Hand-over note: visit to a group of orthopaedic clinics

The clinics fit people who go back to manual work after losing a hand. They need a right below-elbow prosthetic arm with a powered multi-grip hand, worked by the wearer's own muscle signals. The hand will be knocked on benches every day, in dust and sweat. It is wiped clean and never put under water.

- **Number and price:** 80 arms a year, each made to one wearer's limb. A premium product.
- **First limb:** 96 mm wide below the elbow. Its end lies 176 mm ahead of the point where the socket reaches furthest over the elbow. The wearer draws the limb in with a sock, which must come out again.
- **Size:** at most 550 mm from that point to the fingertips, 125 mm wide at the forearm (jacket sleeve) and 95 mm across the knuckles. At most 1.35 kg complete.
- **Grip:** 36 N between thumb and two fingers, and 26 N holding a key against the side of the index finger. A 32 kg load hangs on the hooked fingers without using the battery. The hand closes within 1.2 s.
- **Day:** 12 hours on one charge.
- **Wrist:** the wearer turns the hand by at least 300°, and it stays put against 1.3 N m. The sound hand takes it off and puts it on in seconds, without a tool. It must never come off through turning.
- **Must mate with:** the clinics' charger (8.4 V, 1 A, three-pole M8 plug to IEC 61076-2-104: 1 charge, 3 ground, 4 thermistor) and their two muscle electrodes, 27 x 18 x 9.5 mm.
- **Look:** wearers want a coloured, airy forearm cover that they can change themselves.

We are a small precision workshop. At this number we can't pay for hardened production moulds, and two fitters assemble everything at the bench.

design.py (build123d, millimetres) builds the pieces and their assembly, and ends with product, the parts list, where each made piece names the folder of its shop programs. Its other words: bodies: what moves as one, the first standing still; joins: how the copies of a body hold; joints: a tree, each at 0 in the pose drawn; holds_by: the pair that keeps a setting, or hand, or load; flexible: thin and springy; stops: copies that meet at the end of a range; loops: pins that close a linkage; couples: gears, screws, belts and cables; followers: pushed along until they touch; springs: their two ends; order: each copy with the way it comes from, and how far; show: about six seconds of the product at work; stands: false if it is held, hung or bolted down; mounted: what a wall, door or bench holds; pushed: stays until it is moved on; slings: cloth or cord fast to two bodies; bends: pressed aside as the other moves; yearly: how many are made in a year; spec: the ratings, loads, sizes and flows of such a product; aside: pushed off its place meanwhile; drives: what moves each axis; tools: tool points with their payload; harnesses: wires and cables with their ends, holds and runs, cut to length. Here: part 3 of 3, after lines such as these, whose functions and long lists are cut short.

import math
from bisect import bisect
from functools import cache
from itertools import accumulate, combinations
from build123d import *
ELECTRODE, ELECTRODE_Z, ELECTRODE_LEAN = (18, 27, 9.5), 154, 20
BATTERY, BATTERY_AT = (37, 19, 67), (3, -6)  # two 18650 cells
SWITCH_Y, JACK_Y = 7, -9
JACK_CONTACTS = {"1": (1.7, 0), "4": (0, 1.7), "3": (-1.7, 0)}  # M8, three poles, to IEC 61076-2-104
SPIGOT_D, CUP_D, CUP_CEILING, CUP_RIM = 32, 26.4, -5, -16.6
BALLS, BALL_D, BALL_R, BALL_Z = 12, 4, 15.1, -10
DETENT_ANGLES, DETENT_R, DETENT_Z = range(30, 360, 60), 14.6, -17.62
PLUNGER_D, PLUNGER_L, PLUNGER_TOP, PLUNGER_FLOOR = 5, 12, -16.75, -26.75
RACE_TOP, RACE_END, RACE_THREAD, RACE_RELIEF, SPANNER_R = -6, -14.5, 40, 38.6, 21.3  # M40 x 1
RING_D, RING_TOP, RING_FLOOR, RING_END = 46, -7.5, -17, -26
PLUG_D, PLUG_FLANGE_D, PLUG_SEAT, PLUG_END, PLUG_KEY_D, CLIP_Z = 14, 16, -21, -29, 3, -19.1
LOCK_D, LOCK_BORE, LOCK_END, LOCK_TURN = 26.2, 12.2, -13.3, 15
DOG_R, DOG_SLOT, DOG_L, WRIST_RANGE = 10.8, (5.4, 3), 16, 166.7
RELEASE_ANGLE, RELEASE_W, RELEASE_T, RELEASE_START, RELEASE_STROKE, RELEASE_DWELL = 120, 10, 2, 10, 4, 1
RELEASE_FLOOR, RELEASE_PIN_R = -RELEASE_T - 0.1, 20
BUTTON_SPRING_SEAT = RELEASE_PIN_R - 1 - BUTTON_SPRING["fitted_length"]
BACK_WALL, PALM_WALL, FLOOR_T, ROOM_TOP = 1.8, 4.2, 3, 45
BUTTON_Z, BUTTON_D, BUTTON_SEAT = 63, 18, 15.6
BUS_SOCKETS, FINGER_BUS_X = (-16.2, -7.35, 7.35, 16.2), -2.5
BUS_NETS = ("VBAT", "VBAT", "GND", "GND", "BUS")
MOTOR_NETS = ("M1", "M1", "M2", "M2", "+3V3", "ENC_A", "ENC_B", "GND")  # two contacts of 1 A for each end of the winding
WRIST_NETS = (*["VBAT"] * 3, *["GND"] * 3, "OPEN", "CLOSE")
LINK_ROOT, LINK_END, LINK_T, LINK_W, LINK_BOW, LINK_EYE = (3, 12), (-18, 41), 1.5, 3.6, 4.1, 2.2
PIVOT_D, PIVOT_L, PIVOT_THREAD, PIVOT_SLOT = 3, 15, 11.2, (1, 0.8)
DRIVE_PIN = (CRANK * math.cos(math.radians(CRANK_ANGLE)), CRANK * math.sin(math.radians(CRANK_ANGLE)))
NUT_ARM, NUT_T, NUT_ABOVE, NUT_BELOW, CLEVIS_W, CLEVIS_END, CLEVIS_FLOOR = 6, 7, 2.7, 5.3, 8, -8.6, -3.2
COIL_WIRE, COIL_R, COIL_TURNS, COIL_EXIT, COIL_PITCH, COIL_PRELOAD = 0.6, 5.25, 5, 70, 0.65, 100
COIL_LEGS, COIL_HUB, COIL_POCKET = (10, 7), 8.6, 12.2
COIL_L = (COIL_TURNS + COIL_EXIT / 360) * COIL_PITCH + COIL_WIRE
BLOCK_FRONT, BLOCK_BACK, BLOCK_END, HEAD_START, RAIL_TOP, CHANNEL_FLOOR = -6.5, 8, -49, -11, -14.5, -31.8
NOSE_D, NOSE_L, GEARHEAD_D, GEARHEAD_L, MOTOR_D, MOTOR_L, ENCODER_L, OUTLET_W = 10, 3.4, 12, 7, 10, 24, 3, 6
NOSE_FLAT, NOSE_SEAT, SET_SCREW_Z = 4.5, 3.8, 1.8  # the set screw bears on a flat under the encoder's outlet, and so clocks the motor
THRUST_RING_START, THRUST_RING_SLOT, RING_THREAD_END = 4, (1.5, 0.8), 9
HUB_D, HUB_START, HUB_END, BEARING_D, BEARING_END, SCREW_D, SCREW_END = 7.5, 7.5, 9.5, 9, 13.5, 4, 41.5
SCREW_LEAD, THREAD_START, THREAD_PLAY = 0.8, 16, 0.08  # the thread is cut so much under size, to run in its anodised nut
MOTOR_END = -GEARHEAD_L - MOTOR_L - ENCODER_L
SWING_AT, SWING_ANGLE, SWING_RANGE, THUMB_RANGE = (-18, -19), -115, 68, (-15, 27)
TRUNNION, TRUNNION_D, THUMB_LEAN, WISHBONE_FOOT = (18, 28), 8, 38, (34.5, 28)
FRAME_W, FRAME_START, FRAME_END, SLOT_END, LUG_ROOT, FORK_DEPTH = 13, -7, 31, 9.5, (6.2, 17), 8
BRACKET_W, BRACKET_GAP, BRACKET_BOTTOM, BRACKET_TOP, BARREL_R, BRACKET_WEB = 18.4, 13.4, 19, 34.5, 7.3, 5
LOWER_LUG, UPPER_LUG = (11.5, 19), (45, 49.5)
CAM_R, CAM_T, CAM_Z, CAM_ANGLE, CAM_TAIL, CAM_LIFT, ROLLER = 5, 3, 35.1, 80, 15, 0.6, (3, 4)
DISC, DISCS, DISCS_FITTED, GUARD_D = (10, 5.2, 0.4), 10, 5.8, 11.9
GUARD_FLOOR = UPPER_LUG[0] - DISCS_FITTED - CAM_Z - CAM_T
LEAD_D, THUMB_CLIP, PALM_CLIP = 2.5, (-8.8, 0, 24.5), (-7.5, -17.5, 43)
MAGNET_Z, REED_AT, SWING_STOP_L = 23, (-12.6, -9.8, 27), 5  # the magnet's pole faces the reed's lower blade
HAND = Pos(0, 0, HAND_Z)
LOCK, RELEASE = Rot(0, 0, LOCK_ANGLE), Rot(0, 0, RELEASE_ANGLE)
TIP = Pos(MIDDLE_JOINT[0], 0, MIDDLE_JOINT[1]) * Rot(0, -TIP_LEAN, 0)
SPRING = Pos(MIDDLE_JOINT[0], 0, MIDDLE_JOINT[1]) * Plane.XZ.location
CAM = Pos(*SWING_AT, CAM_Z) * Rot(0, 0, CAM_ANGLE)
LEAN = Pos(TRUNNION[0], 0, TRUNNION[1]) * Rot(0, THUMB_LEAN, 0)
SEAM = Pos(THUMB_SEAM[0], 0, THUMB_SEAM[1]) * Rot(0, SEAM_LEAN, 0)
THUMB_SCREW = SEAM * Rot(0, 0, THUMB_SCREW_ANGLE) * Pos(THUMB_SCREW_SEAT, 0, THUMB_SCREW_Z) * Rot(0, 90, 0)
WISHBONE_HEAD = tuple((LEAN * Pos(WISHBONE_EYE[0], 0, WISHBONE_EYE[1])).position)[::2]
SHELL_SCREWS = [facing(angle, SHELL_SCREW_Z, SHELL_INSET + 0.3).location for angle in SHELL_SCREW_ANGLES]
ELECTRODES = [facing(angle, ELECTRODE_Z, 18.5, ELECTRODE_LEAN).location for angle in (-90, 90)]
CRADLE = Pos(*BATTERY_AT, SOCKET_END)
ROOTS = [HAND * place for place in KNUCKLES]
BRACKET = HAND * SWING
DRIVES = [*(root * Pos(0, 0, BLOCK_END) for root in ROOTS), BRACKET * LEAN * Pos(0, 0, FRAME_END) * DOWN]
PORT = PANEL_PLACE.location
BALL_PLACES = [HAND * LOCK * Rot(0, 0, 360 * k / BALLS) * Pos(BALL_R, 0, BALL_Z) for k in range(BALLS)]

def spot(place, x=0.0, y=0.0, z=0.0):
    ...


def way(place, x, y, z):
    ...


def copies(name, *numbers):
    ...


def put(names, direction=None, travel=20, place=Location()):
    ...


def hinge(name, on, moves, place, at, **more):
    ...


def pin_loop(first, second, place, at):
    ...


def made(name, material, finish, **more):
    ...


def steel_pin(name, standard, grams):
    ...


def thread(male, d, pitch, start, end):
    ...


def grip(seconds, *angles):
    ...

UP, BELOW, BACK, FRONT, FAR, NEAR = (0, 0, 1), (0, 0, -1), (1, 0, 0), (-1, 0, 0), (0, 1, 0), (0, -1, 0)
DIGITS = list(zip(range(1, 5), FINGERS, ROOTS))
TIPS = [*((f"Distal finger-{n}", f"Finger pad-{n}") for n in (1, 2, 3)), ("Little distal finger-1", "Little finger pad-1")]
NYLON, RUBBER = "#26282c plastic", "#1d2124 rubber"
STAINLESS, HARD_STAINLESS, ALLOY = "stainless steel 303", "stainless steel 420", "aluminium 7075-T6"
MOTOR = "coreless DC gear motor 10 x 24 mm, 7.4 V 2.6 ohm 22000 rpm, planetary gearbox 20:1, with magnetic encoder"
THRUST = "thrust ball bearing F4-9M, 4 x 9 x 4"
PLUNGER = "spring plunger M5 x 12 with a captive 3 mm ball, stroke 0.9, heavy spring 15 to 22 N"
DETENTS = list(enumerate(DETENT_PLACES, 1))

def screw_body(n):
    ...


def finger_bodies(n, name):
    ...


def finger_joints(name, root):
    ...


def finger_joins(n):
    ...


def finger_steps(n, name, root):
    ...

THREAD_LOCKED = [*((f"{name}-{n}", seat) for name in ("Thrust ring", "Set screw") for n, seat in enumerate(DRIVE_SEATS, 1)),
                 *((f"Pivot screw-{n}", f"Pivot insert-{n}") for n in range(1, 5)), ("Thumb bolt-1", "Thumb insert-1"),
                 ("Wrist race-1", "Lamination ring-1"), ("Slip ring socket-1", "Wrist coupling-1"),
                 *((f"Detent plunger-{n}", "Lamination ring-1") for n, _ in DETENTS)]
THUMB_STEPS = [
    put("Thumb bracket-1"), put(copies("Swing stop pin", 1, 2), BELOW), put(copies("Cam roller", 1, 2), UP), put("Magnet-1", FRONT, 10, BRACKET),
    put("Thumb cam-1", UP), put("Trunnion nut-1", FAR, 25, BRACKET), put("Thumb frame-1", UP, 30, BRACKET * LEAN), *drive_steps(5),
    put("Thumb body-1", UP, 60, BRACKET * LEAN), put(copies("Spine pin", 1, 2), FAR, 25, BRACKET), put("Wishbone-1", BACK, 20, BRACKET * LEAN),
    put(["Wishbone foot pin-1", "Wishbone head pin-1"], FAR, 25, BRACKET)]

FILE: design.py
HAND_STEPS = [
    put("Front chassis-1"), put("Thumb insert-1", UP, 95), put("Reed switch-1", (-1, -0.2, 0), 25), put("Rear chassis-1", BACK, 45),
    {"group": "button", "steps": [put("Release button-1"), put("Button pin-1", UP)]},
    {"group": "coupling", "steps": [put("Wrist coupling-1"), put("@button", UP)]},
    put("Button spring-1", BELOW), put("@coupling", BELOW), put(copies("Wrist screw", 1, 2, 3), BELOW, 30),
    {"group": "lock", "steps": [put("Lock ring-1"), put("Lock pin-1", BELOW)]}, put("@lock", BELOW), put("Slip ring socket-1", BELOW),
    *(put(f"Wrist ball-{n}", BACK, 8, place) for n, place in enumerate(BALL_PLACES, 1)),  # their holes are then staked
    {"group": "thumb", "steps": THUMB_STEPS}, {"put": ["@thumb"], "path": [[0, 0, SWING_STOP_L + 0.5], way(CAM, -40, 0, 0)]},
    {"group": "cam spring", "steps": [put("Spring guard-1"), put("Cam spring-1", BELOW)]}, put("@cam spring", FRONT), put("Thumb bolt-1", UP, 95),
    *(step for digit in DIGITS for step in finger_steps(*digit)),
    put("Main board-1", BACK), put(copies("Board screw", 5, 6), BACK),
    {"group": "back", "steps": [put("Back cover-1"), put("Membrane switch-1", BACK)]}, put("@back", BACK, 30),
    put("Cover screw-1", NEAR), put("Cover screw-2", FAR), put("Palm pad-1", FRONT, 60), put("Gaiter-1", UP, 110, BRACKET * LEAN),
    {"group": "thumb tip", "steps": [put("Thumb tip-1"), put("Thumb pad-1", FRONT, 15, BRACKET)]},
    put("@thumb tip", UP, 20, BRACKET * SEAM), put("Thumb tip screw-1", UP, 15, BRACKET * THUMB_SCREW)]
FOREARM_STEPS = [
    put("Socket-1"), *(put(f"Threaded insert-{k + 1}", UP, 10, place) for k, place in enumerate(SHELL_SCREWS)),
    *(put(f"Electrode-{k + 1}", UP, 20, place) for k, place in enumerate(ELECTRODES)),
    put("Battery cradle-1", UP), put(copies("Cradle screw", 1, 2), UP, 60),
    put("Supply board-1", NEAR), put(copies("Supply screw", 1, 2), NEAR), put("Battery-1", UP, 50),
    {"group": "shell", "steps": [
        put("Lamination ring-1"), put("Wrist stop pin-1", UP, 25),
        *(put([f"Detent {part}-{n}" for part in ("plunger", "spring", "ball")], BELOW) for n, _ in DETENTS),
        put("Slip ring plug-1", UP, 30), put("Circlip-1", UP, 20), put("Wrist race-1", UP), put("Forearm shell-1", BELOW, 30)]},
    put("@shell", UP, 140), *(put(f"Shell screw-{k + 1}", UP, 10, place) for k, place in enumerate(SHELL_SCREWS)),
    {"group": "port", "steps": [put("Port panel-1"), put(["Power switch-1", "Charging socket-1"], UP, 20, PORT),
                                put("Charging socket nut-1", BELOW, 15, PORT)]},
    put("@port", UP, 25, PORT), put(copies("Panel screw", 1, 2), UP, 15, PORT), put("Lattice cover-1", UP, 265)]

# VBAT, 7.4 V, 5 A at most: battery with its fuse, power switch (which cuts all drives and connects the charger instead), supply
#   board, slip ring, main board J1; from there J2 to J5 feed the four actuator boards, each behind a 2 A fuse.
# VEMG, 2 mA: the electrodes, on J3 and J4 of the supply board, behind a 50 mA resettable fuse.
# CHARGE, 8.4 V 1 A: the keyed socket takes only the arm's own charger, which reads the pack's thermistor.
# +3V3, 50 mA: a regulator on each board, for its controller and its motor's encoder.
# Finger motors and encoders: DRV8213 and J2 of their actuator boards. The bridge reports its current and holds it to 1.9 A in a
#   tripod grip, or to 1.2 A when all four close.
# Thumb motor and encoder: DRV8213, held to 1.3 A, and J6 of the main board. It closes after the fingers have stopped.
# Reed switch: J7. Programme button: J8. Muscle signals: J1.
COLOURS = {"VBAT": "red", "CELLS": "red", "CHARGE": "orange", "GND": "black", "M1": "red", "M2": "white", "+3V3": "blue", "ENC_A": "green",
           "ENC_B": "yellow", "BUS": "yellow", "OPEN": "grey", "CLOSE": "white", "REED": "white", "BUTTON": "white", "VEMG": "red", "NTC": "white"}


def wire(net, start, end, gauge, amps):
    kind = net.split(">")[-1]
    return [net, start, end, f"AWG{gauge} {COLOURS[kind]} silicone", amps if kind in ("VBAT", "CELLS", "CHARGE", "GND", "M1", "M2") else 0.01]


def wire_end(on, by, place, at, out, row, **more):
    return {"on": on, "by": by, "at": spot(place, *at), "out": way(place, *out), "row": way(place, *row), **more}


def socket_of(board, ref, **more):
    return {"board": board, "ref": ref, **more}


def lead(name, after, first, second, run, nets, gauge, amps, **more):
    """A harness that joins two ends pin for pin."""
    return {"name": name, "after": after, "ends": {"a": first, "b": second}, "runs": [["a", *run, "b"]],
            "wires": [wire(net, f"a.{pin}", f"b.{pin}", gauge, amps) for pin, net in enumerate(nets, 1)], **more}


def motor_end(n):
    return wire_end(f"Gear motor-{n}", "lead", DRIVES[n - 1], (6.8, 0, MOTOR_END + ENCODER_L), UP, FAR, pitch=0.75)


def spots(place, *points):
    return [spot(place, *point) for point in points]


BUS_LENGTHS = (36, 35, 28, 26)
RISER_LOOP = [[-10, -2, 265], [-20, -4, 254], [-24, -4, 225], [-27, -6, 195], [-23, -15, 186], [-20, -14, 203], [-16, -17, 228],
              [-14, -15, 246], [-8, -16, 254]]  # lets the shell lift off
HARNESSES = [
    *(lead(f"{name} motor", f"Board screw-{n}", motor_end(n), socket_of(f"Actuator board-{n}", "J2"),
           [35, spot(root, 8, 0, BLOCK_END - 12)], MOTOR_NETS, 32, 0.25) for n, name, root in DIGITS),
    *(lead(f"{name} bus", "Board screw-6", socket_of("Main board-1", f"J{n + 1}"), socket_of(f"Actuator board-{n}", "J1"),
           [BUS_LENGTHS[n - 1], spot(root, 13.8, FINGER_BUS_X, -41)],
           [net.replace("VBAT", f"VBAT{n}>VBAT") for net in BUS_NETS], 30, 0.25) for n, name, root in DIGITS),
    lead("thumb motor", "Board screw-6", motor_end(5), socket_of("Main board-1", "J6", fitted_in_place=True),
         [39, "thumb", 55, *spots(HAND, (-21, -35, 43), (-13.5, -27, 42)), "palm",
          31, *spots(HAND, (2, -17.4, 39), (5.6, -22, 36), (8, -27.5, 35.5))], MOTOR_NETS, 32, 0.25,
         holds={"thumb": {"by": "Thumb body-1", "at": spot(BRACKET * LEAN, *THUMB_CLIP), "along": way(BRACKET * LEAN, *BELOW)},
                "palm": {"by": "Front chassis-1", "at": spot(HAND, *PALM_CLIP), "along": BACK}}),
    lead("thumb position", "Board screw-6", wire_end("Reed switch-1", "lead", HAND * Pos(REED_AT), (0, 0, 5), UP, FAR, pitch=1),
         socket_of("Main board-1", "J7", keyed="label"),
         [40, *spots(HAND, (-10, -11.5, 35), (-6, -16.6, 31), (2, -16.8, 28), (5.6, -22, 27), (8, -26.5, 27))],
         ("REED", "GND"), 32, 0.01),

    lead("button", "Board screw-6", wire_end("Membrane switch-1", "lead", HAND, (BUTTON_SEAT - 2.4, 0, BUTTON_Z - 7), BELOW, FAR, pitch=1),
         socket_of("Main board-1", "J8", keyed="label"),
         [65, *spots(HAND, (13.5, -2, 46), (13.5, -3, 34), (13, 2, 30), (13, 5, 38), (13, 3.5, 51), (11, 2, 54.5))],
         ("BUTTON", "GND"), 32, 0.01),
    lead("wrist", "Board screw-6", wire_end("Slip ring socket-1", "lead", HAND, (0, 0, 0), UP, FAR, pitch=1.15),
         socket_of("Main board-1", "J1", fitted_in_place=True), [21, spot(HAND, 5, 0, 8.6)], WRIST_NETS, 26, 0.9),
    *(lead(f"{net.lower()} electrode", "Battery-1",
           wire_end(f"Electrode-{k + 1}", "lead", ELECTRODES[k], (0, 9, ELECTRODE[2] - 0.5), (0, 0.8, 0.6), BACK, pitch=1),
           socket_of("Supply board-1", f"J{k + 3}", keyed="label"),
           [40, "tape", 36, *spots(CRADLE, (side * 23, -5, 21), (side * 25, -13, 16))], ("VEMG", net, "GND"), 30, 0.01,
           holds={"tape": {"by": "tape", "on": "Battery cradle-1", "at": spot(CRADLE, side * (BATTERY[0] / 2 + 3), 0, 12), "along": UP}})
      for k, (net, side) in enumerate((("CLOSE", -1), ("OPEN", 1)))),
    lead("riser", "Battery-1", wire_end("Slip ring plug-1", "lead", HAND, (0, 0, PLUG_END), BELOW, FAR, pitch=1.15),
         socket_of("Supply board-1", "J2"), [190, *RISER_LOOP, "tape", 34], WRIST_NETS, 26, 0.9,
         holds={"tape": {"by": "tape", "on": "Battery-1", "at": spot(CRADLE, -5, -BATTERY[1] / 2 - 2.2, 56), "along": BELOW}}),
    {"name": "supply", "after": "Battery-1",
     "ends": {"cells": wire_end("Battery-1", "MR30", CRADLE, (-6, BATTERY[1] / 2, 62), FAR, BACK),
              "switch": wire_end("Power switch-1", "solder", PORT, (0, SWITCH_Y, -13), BELOW, FAR, pitch=4.5),
              "charger": wire_end("Charging socket-1", "solder", PORT, (0, JACK_Y, -13), BELOW, BACK,
                                  pins={pin: spot(PORT, x, JACK_Y + y, -13) for pin, (x, y) in JACK_CONTACTS.items()}),
              "board": socket_of("Supply board-1", "J1")},
     "holds": {"branch": {"at": [5, 12, 240], "along": BELOW}},
     "runs": [["cells", 120, [-12, 20, 240], [-18, 16, 215], [-14, 14, 196], [-6, 10, 203], [-2, 9, 226], "branch"],  # lets the shell lift off
              ["board", 80, [20, -17, 236], [25, -4, 245], [19, 9, 253], [9, 12, 252], "branch"],
              ["branch", 25, "switch"], ["branch", 44, [8, 9, 218], "charger"]],
     "wires": [wire("CELLS", "cells.1", "switch.2", 22, 2.3), wire("VBAT", "switch.3", "board.1", 22, 2.3),
               wire("GND", "cells.3", "charger.3", 22, 1), wire("GND", "cells.3", "board.2", 22, 2.3),
               wire("CHARGE", "switch.1", "charger.1", 22, 1), wire("NTC", "cells.2", "charger.4", 22, 0)]},
]

product = {
    "name": "Myoelectric prosthetic arm with multi-grip hand",
    "yearly": 80,  # socket and cover are made for one wearer
    "pieces": {
        **made("Socket", "PA12", NYLON), **made("Forearm shell", "PA12", NYLON), **made("Lattice cover", "PA12", "#0a4c8a paint"),
        **made("Battery cradle", "PA12", NYLON), **made("Port panel", "PA12", NYLON), **made("Supply board", "FR4", "green plastic"),
        **made("Lamination ring", "aluminium 6061-T6", "aluminium",
               threads=[thread(False, RACE_THREAD, 1, (0, 0, RING_TOP), (0, 0, RING_FLOOR + 2))]),
        **made("Wrist race", HARD_STAINLESS, "stainless steel", threads=[thread(True, RACE_THREAD, 1, (0, 0, RING_TOP - 2), (0, 0, RACE_END))]),
        **made("Wrist coupling", HARD_STAINLESS, "stainless steel", set=True), **made("Lock ring", HARD_STAINLESS, "stainless steel"),
        **made("Front chassis", "PA12", NYLON), **made("Rear chassis", ALLOY, "aluminium"), **made("Back cover", "PA12", NYLON),
        **made("Palm pad", "rubber NBR", RUBBER), **made("Main board", "FR4", "green plastic"), **made("Actuator board", "FR4", "green plastic"),
        **made("Board insulator", "PET", "white plastic"),
        **made("Knuckle block", ALLOY, "black anodised aluminium",
               threads=[thread(False, NOSE_D, 1, (0, 0, BLOCK_END + NOSE_SEAT), (0, 0, BLOCK_END + RING_THREAD_END))]),
        **made("Knuckle cover", "PA12", NYLON), **made("Knuckle sleeve", STAINLESS, "stainless steel"),
        **made("Lead screw", STAINLESS, "stainless steel", threads=[thread(True, SCREW_D, SCREW_LEAD, (0, 0, THREAD_START), (0, 0, SCREW_END))]),
        **made("Lead nut", ALLOY, "black anodised aluminium", threads=[thread(False, SCREW_D, SCREW_LEAD, (0, 0, -NUT_BELOW), (0, 0, NUT_ABOVE))]),
        **made("Drive link", "stainless steel 304", "blackened steel"), **made("Shear pin", "brass C360", "brass"),
        **made("Thrust ring", "phosphor bronze", "bronze", threads=[thread(True, NOSE_D, 1, (0, 0, THRUST_RING_START), (0, 0, HUB_START))]),
        **made("Pivot screw", STAINLESS, "stainless steel", threads=[thread(True, PIVOT_D, 0.5, (0, 0, PIVOT_THREAD), (0, 0, PIVOT_L))]),
        **made("Coupling link", "stainless spring steel 301", "stainless steel"), **made("Proximal finger", "PA12", NYLON),
        **made("Distal finger", "PA12", NYLON), **made("Little distal finger", "PA12", NYLON),
        **made("Finger pad", "rubber NBR", RUBBER), **made("Little finger pad", "rubber NBR", RUBBER),
        **made("Return spring", "spring steel", "steel"), **made("Button spring", "spring steel", "steel"),
        **made("Release button", "stainless spring steel 301", "stainless steel"),
        **made("Thumb bolt", STAINLESS, "stainless steel"), **made("Thumb bracket", ALLOY, "black anodised aluminium"),
        **made("Thumb cam", HARD_STAINLESS, "stainless steel"), **made("Wishbone", "brass C360", "brass"),
        **made("Trunnion nut", "brass C360", "brass",
               threads=[thread(False, SCREW_D, SCREW_LEAD, (0, -4, BRACKET_W / 2), (0, 4, BRACKET_W / 2))]),
        **made("Thumb frame", ALLOY, "black anodised aluminium",
               threads=[thread(False, NOSE_D, 1, (0, 0, FRAME_END - NOSE_SEAT), (0, 0, FRAME_END - RING_THREAD_END))]),
        **made("Thumb body", "PA12", NYLON), **made("Thumb tip", "PA12", NYLON),
        **made("Thumb pad", "rubber NBR", RUBBER), **made("Gaiter", "rubber NBR", RUBBER), **made("Spring guard", STAINLESS, "stainless steel"),
        "Gear motor": {"bought": MOTOR, "finish": "steel", "material": "steel", "grams": 17},
        "Motor shaft": {"bought": MOTOR, "finish": "steel", "material": "steel", "grams": 0.2},
        "Thrust bearing seat": {"bought": THRUST, "finish": "steel", "material": "steel", "grams": 0.4},
        "Thrust bearing race": {"bought": THRUST, "finish": "steel", "material": "steel", "grams": 0.8},
        "Battery": {"bought": "lithium-ion battery 2S 7.4 V 2.35 Ah with protection circuit, 5 A resettable fuse and thermistor",
                    "finish": "#3a6fb0 plastic", "material": "lithium-ion", "grams": 95},
        "Electrode": {"bought": "suction socket EMG electrode 27 x 18 x 9.5, 7.4 V 1 mA", "finish": "grey plastic", "material": "ABS", "grams": 5},
        "Power switch": {"bought": "snap-in rocker switch KCD11, changeover, 6 A", "finish": "black plastic", "material": "PA6", "grams": 2},
        "Charging socket": {"bought": "keyed panel socket M8, 3 poles, 4 A", "finish": "steel", "material": "brass", "grams": 3,
                            "threads": [thread(True, 8, 1, (0, 0, 0), (0, 0, -8))]},
        "Charging socket nut": {"bought": "panel nut M8 x 1", "finish": "steel", "material": "brass", "grams": 0.6,
                                "threads": [thread(False, 8, 1, (0, 0, 0), (0, 0, 2))]},
        "Slip ring plug": {"bought": "coaxial wrist slip ring, plug half, 4 poles 5 A", "finish": "brass", "material": "PBT", "grams": 5},
        "Slip ring socket": {"bought": "coaxial wrist slip ring, socket half, 4 poles 5 A", "finish": "black plastic", "material": "PBT",
                             "grams": 4, "threads": [thread(True, 10, 1, (0, 0, CUP_CEILING), (0, 0, 0))]},
        "Membrane switch": {"bought": "self-adhesive membrane switch 18 mm, 50 mA", "finish": "black plastic", "material": "PET", "grams": 0.5},
        "Reed switch": {"bought": "moulded reed switch 10 mm, 0.5 A", "finish": "black plastic", "material": "epoxy", "grams": 0.2},
        "Circlip": {"bought": "circlip DIN 472 16 x 1", "finish": "steel", "material": "spring steel", "grams": 0.5, "flexible": True},
        "Pivot insert": {"bought": "INSERT M3x3"}, "Thumb insert": {"bought": "INSERT M3x5.7"},
        **steel_pin("Drive pin", "hardened dowel pin ISO 8734 3x14", 0.75), **steel_pin("Lock pin", "coiled spring pin ISO 8748 2.5x16", 0.45),
        **steel_pin("Link pin", "coiled spring pin ISO 8750 2x8", 0.15), **steel_pin("Spine pin", "coiled spring pin ISO 8750 2x16", 0.3),
        **steel_pin("Cam roller", "hardened cylindrical roller 3x4", 0.2), **steel_pin("Wrist stop pin", "hardened dowel pin ISO 8734 2.5x12", 0.45),
        **steel_pin("Swing stop pin", "hardened dowel pin ISO 8734 2.5x10", 0.4),
        "Wrist ball": {"bought": "BALL 4"}, "Magnet": {"bought": "MAGNET 3x2"}, "Threaded insert": {"bought": "INSERT M3x4"},
        "Detent plunger": {"bought": PLUNGER, "finish": "stainless steel", "material": "stainless steel", "grams": 0.9,
                           "threads": [thread(True, PLUNGER_D, 0.8, (0, 0, PLUNGER_TOP - PLUNGER_L), (0, 0, PLUNGER_TOP))]},
        "Detent spring": {"bought": PLUNGER, "finish": "stainless steel", "material": "spring steel", "grams": 0.15},
        "Detent ball": {"bought": PLUNGER, "finish": "stainless steel", "material": "hardened steel", "grams": 0.1},
        "Cam spring": {"bought": f"stack of {DISCS} disc springs DIN 2093 B 10, 10 x 5.2 x 0.4, 7 mm free", "finish": "steel",
                       "material": "spring steel", "grams": 1.8},
        "Root pin": {"bought": "ISO2338 2x6"}, "Button pin": {"bought": "ISO2338 2x5"}, "Supply screw": {"bought": "TAPPING 2x8"},
        "Wishbone foot pin": {"bought": "ISO2338 2.5x18"}, "Wishbone head pin": {"bought": "ISO2338 2.5x10"},
        "Shell screw": {"bought": "ISO10642 M3x6", "finish": "blackened steel"}, "Mount screw": {"bought": "ISO10642 M2x8"},
        "Wrist screw": {"bought": "ISO4762 M3x8"}, "Cover screw": {"bought": "ISO4762 M2x8", "finish": "blackened steel"},
        "Knuckle screw": {"bought": "low head socket screw DIN 7984 M2x6", "finish": "stainless steel", "material": "stainless steel", "grams": 0.2,
                          "threads": [thread(True, 2, 0.4, (0, 0, 0), (0, 0, -6))]},
        "Board screw": {"bought": "ISO4762 M2x6"},
        "Side screw": {"bought": "ISO4762 M2x6", "finish": "blackened steel"}, "Set screw": {"bought": "ISO4026 M2x3"},
        "Cradle screw": {"bought": "TAPPING 2.9x9.5"}, "Panel screw": {"bought": "TAPPING 2x8", "finish": "blackened steel"},
        "Pad screw": {"bought": "TAPPING 2x8", "finish": "blackened steel"}, "Thumb tip screw": {"bought": "TAPPING 1.6x4", "finish": "blackened steel"},
    },
    "bodies": {
        "forearm": ["Socket-1"],
        "hand": ["Wrist coupling-1", "Front chassis-1", "Rear chassis-1", "Back cover-1", "Palm pad-1", "Main board-1", "Membrane switch-1",
                 "Reed switch-1", "Slip ring socket-1", "Button spring-1", "Thumb bolt-1", "Thumb insert-1", "Cam spring-1", "Spring guard-1",
                 *copies("Wrist ball", *range(1, BALLS + 1)), *copies("Wrist screw", 1, 2, 3), *copies("Cover screw", 1, 2),
                 *copies("Board screw", *range(1, 7)),
                 *(f"{name}-{n}" for name in ("Mount screw", "Knuckle screw", "Side screw") for n in range(1, 9)),
                 *(f"{name}-{n}" for n in range(1, 5) for name in ("Knuckle block", "Knuckle cover", "Knuckle sleeve", "Root pin", "Gear motor",
                                                                   "Thrust bearing seat", "Thrust ring", "Set screw", "Actuator board", "Board insulator"))],
        "lock ring": ["Lock ring-1", "Lock pin-1"], "button": ["Release button-1", "Button pin-1"],
        **{f"detent {n}": [f"Detent ball-{n}"] for n, _ in DETENTS},
        **{key: members for n, name, _ in DIGITS for key, members in finger_bodies(n, name).items()},
        "thumb bracket": ["Thumb bracket-1", "Swing stop pin-1", "Swing stop pin-2", "Magnet-1", "Cam roller-1", "Cam roller-2", "Wishbone foot pin-1"],
        "cam": ["Thumb cam-1"], "trunnion": ["Trunnion nut-1"], "wishbone": ["Wishbone-1"], "thumb screw": screw_body(5),
        "thumb": ["Thumb frame-1", "Thumb body-1", "Thumb tip-1", "Thumb pad-1", "Thumb tip screw-1", "Wishbone head pin-1",
                  "Spine pin-1", "Spine pin-2", "Gear motor-5", "Thrust bearing seat-5", "Thrust ring-5", "Set screw-5", "Gaiter-1"],
    },
    "joins": [
        ["Lamination ring-1", "Forearm shell-1", "glue"], ["Power switch-1", "Port panel-1", "snap"],
        ["Lattice cover-1", "Socket-1", "snap"],  # no barb: its open end springs over the socket's bulge
        ["Battery-1", "Battery cradle-1", "glue"], ["Palm pad-1", "Front chassis-1", "glue"],  # tape that peels off
        ["Electrode-1", "Socket-1", "glue"], ["Electrode-2", "Socket-1", "glue"],  # a bead of silicone that peels off
        ["Wrist stop pin-1", "Lamination ring-1", "press"], ["Circlip-1", "Lamination ring-1", "snap"], ["Lock pin-1", "Lock ring-1", "press"],
        *([f"Threaded insert-{n}", "Socket-1", "press"] for n in range(1, 5)), ["Thumb insert-1", "Front chassis-1", "press"],
        ["Button pin-1", "Release button-1", "press"], ["Back cover-1", "Front chassis-1", "snap"],
        ["Membrane switch-1", "Back cover-1", "glue"], ["Reed switch-1", "Front chassis-1", "glue"],
        *(join for n in range(1, 5) for join in finger_joins(n)),
        *([name, "Thumb bracket-1", "press"] for name in ("Swing stop pin-1", "Swing stop pin-2", "Wishbone foot pin-1")),
        *([f"Cam roller-{n}", "Thumb bracket-1", "glue"] for n in (1, 2)),
        *([f"Spine pin-{n}", name, "press"] for n in (1, 2) for name in ("Thumb frame-1", "Thumb body-1")),
        ["Magnet-1", "Thumb bracket-1", "glue"], ["Wishbone head pin-1", "Thumb frame-1", "press"], ["Thumb pad-1", "Thumb tip-1", "glue"],
        ["Gaiter-1", "Thumb body-1", "glue"], ["Gaiter-1", "Palm pad-1", "glue"],
        *([screw, nut, "glue"] for screw, nut in THREAD_LOCKED),  # removable thread lock
    ],
    "joints": [
        {"name": "wrist", "type": "hinge", "on": "forearm", "moves": "hand", "at": spot(HAND, 0, 0, BALL_Z), "axis": UP,
         "range": [-WRIST_RANGE, WRIST_RANGE], "holds_by": ["Detent ball-1", "Wrist coupling-1"]},
        {"name": "wrist release", "type": "slide", "on": "hand", "moves": "button", "at": spot(HAND * RELEASE, RELEASE_PIN_R, 0, -1),
         "axis": way(RELEASE, *FRONT), "range": [0, RELEASE_STROKE]},
        {"name": "lock ring", "type": "hinge", "on": "hand", "moves": "lock ring", "at": spot(HAND, 0, 0, BALL_Z), "axis": UP,
         "range": [0, LOCK_TURN]},
        *({"name": f"detent {n}", "type": "slide", "on": "forearm", "moves": f"detent {n}", "at": spot(place, 0, 0, DETENT_Z),
           "axis": UP, "range": [-0.63, 0.27]} for n, place in DETENTS),
        *(joint for _, name, root in DIGITS for joint in finger_joints(name, root)),
        {"name": "thumb swing", "type": "hinge", "on": "hand", "moves": "thumb bracket", "at": spot(BRACKET, 0, 0, MAGNET_Z), "axis": BELOW,
         "range": [0, SWING_RANGE], "holds_by": ["Thumb cam-1", "Cam roller-1"]},
        {"name": "cam lift", "type": "slide", "on": "hand", "moves": "cam", "at": spot(HAND * CAM), "axis": UP, "range": [-0.2, 1]},
        hinge("thumb", "thumb bracket", "trunnion", BRACKET, TRUNNION, range=THUMB_RANGE),
        {"name": "thumb stroke", "type": "slide", "on": "trunnion", "moves": "thumb", "at": spot(BRACKET * LEAN), "axis": way(BRACKET * LEAN, *UP)},
        hinge("wishbone", "thumb bracket", "wishbone", BRACKET, WISHBONE_FOOT),
        {"name": "thumb screw", "type": "hinge", "on": "thumb", "moves": "thumb screw", "at": spot(DRIVES[4], 0, 0, HUB_END),
         "axis": way(BRACKET * LEAN, *UP)},
    ],
    "stops": [*({"joint": "wrist", "at": s * WRIST_RANGE, "between": ["Lock pin-1", "Wrist stop pin-1"]} for s in (-1, 1)),
              {"joint": "wrist release", "at": 0, "between": ["Button pin-1", "Front chassis-1"]},
              {"joint": "wrist release", "at": RELEASE_STROKE, "between": ["Release button-1", "Wrist coupling-1"]},
              *({"joint": "thumb swing", "at": at, "between": ["Swing stop pin-1", "Front chassis-1"]} for at in (0, SWING_RANGE))],
    "loops": [*(pin_loop(f"{name} coupling link", f"{name} distal", root, LINK_END) for _, name, root in DIGITS),
              *(pin_loop(f"{name} drive link", f"{name} proximal", root, DRIVE_PIN) for _, name, root in DIGITS),
              pin_loop("wishbone", "thumb", BRACKET, WISHBONE_HEAD)],
    "couples": [*({"follows": f"{name} screw", "drive": f"{name} nut", "ratio": -360 / SCREW_LEAD, "between": [f"Lead screw-{n}", f"Lead nut-{n}"]}
                  for n, name, _ in DIGITS),
                {"follows": "thumb screw", "drive": "thumb stroke", "ratio": 360 / SCREW_LEAD, "between": ["Lead screw-5", "Trunnion nut-1"]}],
    "followers": [*({"joint": f"detent {n}", "between": [f"Detent ball-{n}", "Wrist coupling-1"], "toward": 1} for n, _ in DETENTS),
                  {"joint": "lock ring", "between": ["Lock pin-1", "Release button-1"], "pushed": True},
                  {"joint": "cam lift", "between": ["Thumb cam-1", "Cam roller-1"], "toward": -1}],
    "springs": [
        *({"copy": f"Return spring-{n}", "from": [f"{name} proximal", spot(root * SPRING, COIL_R, -COIL_LEGS[0], COIL_WIRE / 2 - COIL_L)],
           "to": [f"{name} distal", spot(root * SPRING * Rot(0, 0, COIL_EXIT), COIL_R, COIL_LEGS[1], -COIL_WIRE / 2)]} for n, name, root in DIGITS),
        *({"copy": f"Detent spring-{n}", "from": ["forearm", spot(place, 0, 0, PLUNGER_FLOOR)],
           "to": [f"detent {n}", spot(place, 0, 0, DETENT_Z - 1.07)]} for n, place in DETENTS),
        {"copy": "Button spring-1", "from": ["hand", spot(HAND * RELEASE, BUTTON_SPRING_SEAT, 0, FLOOR_T / 2)],
         "to": ["button", spot(HAND * RELEASE, RELEASE_PIN_R - 1, 0, FLOOR_T / 2)]},
        {"copy": "Cam spring-1", "from": ["hand", spot(BRACKET, 0, 0, UPPER_LUG[0] - GUARD_FLOOR)], "to": ["cam", spot(BRACKET, 0, 0, CAM_Z + CAM_T)]}],
    "bends": [["Gaiter-1", "Thumb cam-1"]],
    "slings": [["Gaiter-1", "hand", "thumb"]],  # soft rubber, bonded at its cuff and its root; it folds and stretches between them
    # 6.1 mN m at 1.9 A x 20 x 0.8 on a greased lead of 0.8 mm at 38% gives 290 N, 248 N after the nut's guide. In the tripod grip
    # that is 2.2 N m on a finger and 21 N at its tip, where 18 N are asked; a wide open finger has 1.5 N m. 12.9 mm to the palm take
    # 0.9 s. The thumb has 3.4 N m at 1.3 A, or 39 N at its pad before the losses in its pins, where 26 N are asked. A motor is
    # rated 0.55 A and takes more only to make the grip; its screw then locks and holds it.
    "drives": [*({"joint": name, "by": [f"Gear motor-{n}", f"Motor shaft-{n}"], "rated": 0.65, "peak": 2.2, "speed": 97} for n, name, _ in DIGITS),
               {"joint": "thumb", "by": ["Gear motor-5", "Motor shaft-5"], "rated": 1.4, "peak": 3.4, "speed": 50}],
    "harnesses": HARNESSES,
    "tools": [*({"on": TIPS[k][1], "at": spot(ROOTS[k] * TIP, -7, 0, 40), "payload_kg": 1.8} for k in (0, 1)),  # tripod grip
              {"on": "Thumb pad-1", "at": spot(BRACKET, 52, 0, 103), "payload_kg": 2.6},  # key grip
              # the hook grip's 32 kg hang on the four first segments and their self-locking screws, with no current
              {"on": "Knuckle block-2", "at": spot(ROOTS[1], -16, 0, 9), "payload_kg": 32}],
    "order": [*HAND_STEPS, {"group": "forearm", "steps": FOREARM_STEPS},
              # with the release button pressed, the balls fall into the lock ring's flutes
              put("@forearm", BELOW, 25) | {"aside": {f"Wrist ball-{n}": way(place, -1.25, 0, 0) for n, place in enumerate(BALL_PLACES, 1)}}],
    "show": [grip(1.2, 60, SWING_RANGE, -12, -8, -8, -8, -8),  # open, thumb opposed
             grip(1.5, 0, SWING_RANGE, 6, 27, 28.5, 76, 76),  # tripod grip
             grip(1.2, 0, SWING_RANGE, 0, 0, 0, 0, 0), grip(0.7, 0, 0, 0, 0, 0, 0, 0),
             grip(1.3, 0, 0, 19.8, 55, 68, 76, 76),  # key grip
             grip(1.2, 0, 0, 0, 0, 0, 0, 0)],
    "stands": False,
    "mounted": ["Socket-1"],  # worn on the residual limb
    "spec": {"size": [112, None, 490], "grams": 1150,
             "volts": 7.4, "watts": 1.2, "run_hours": 12},
}
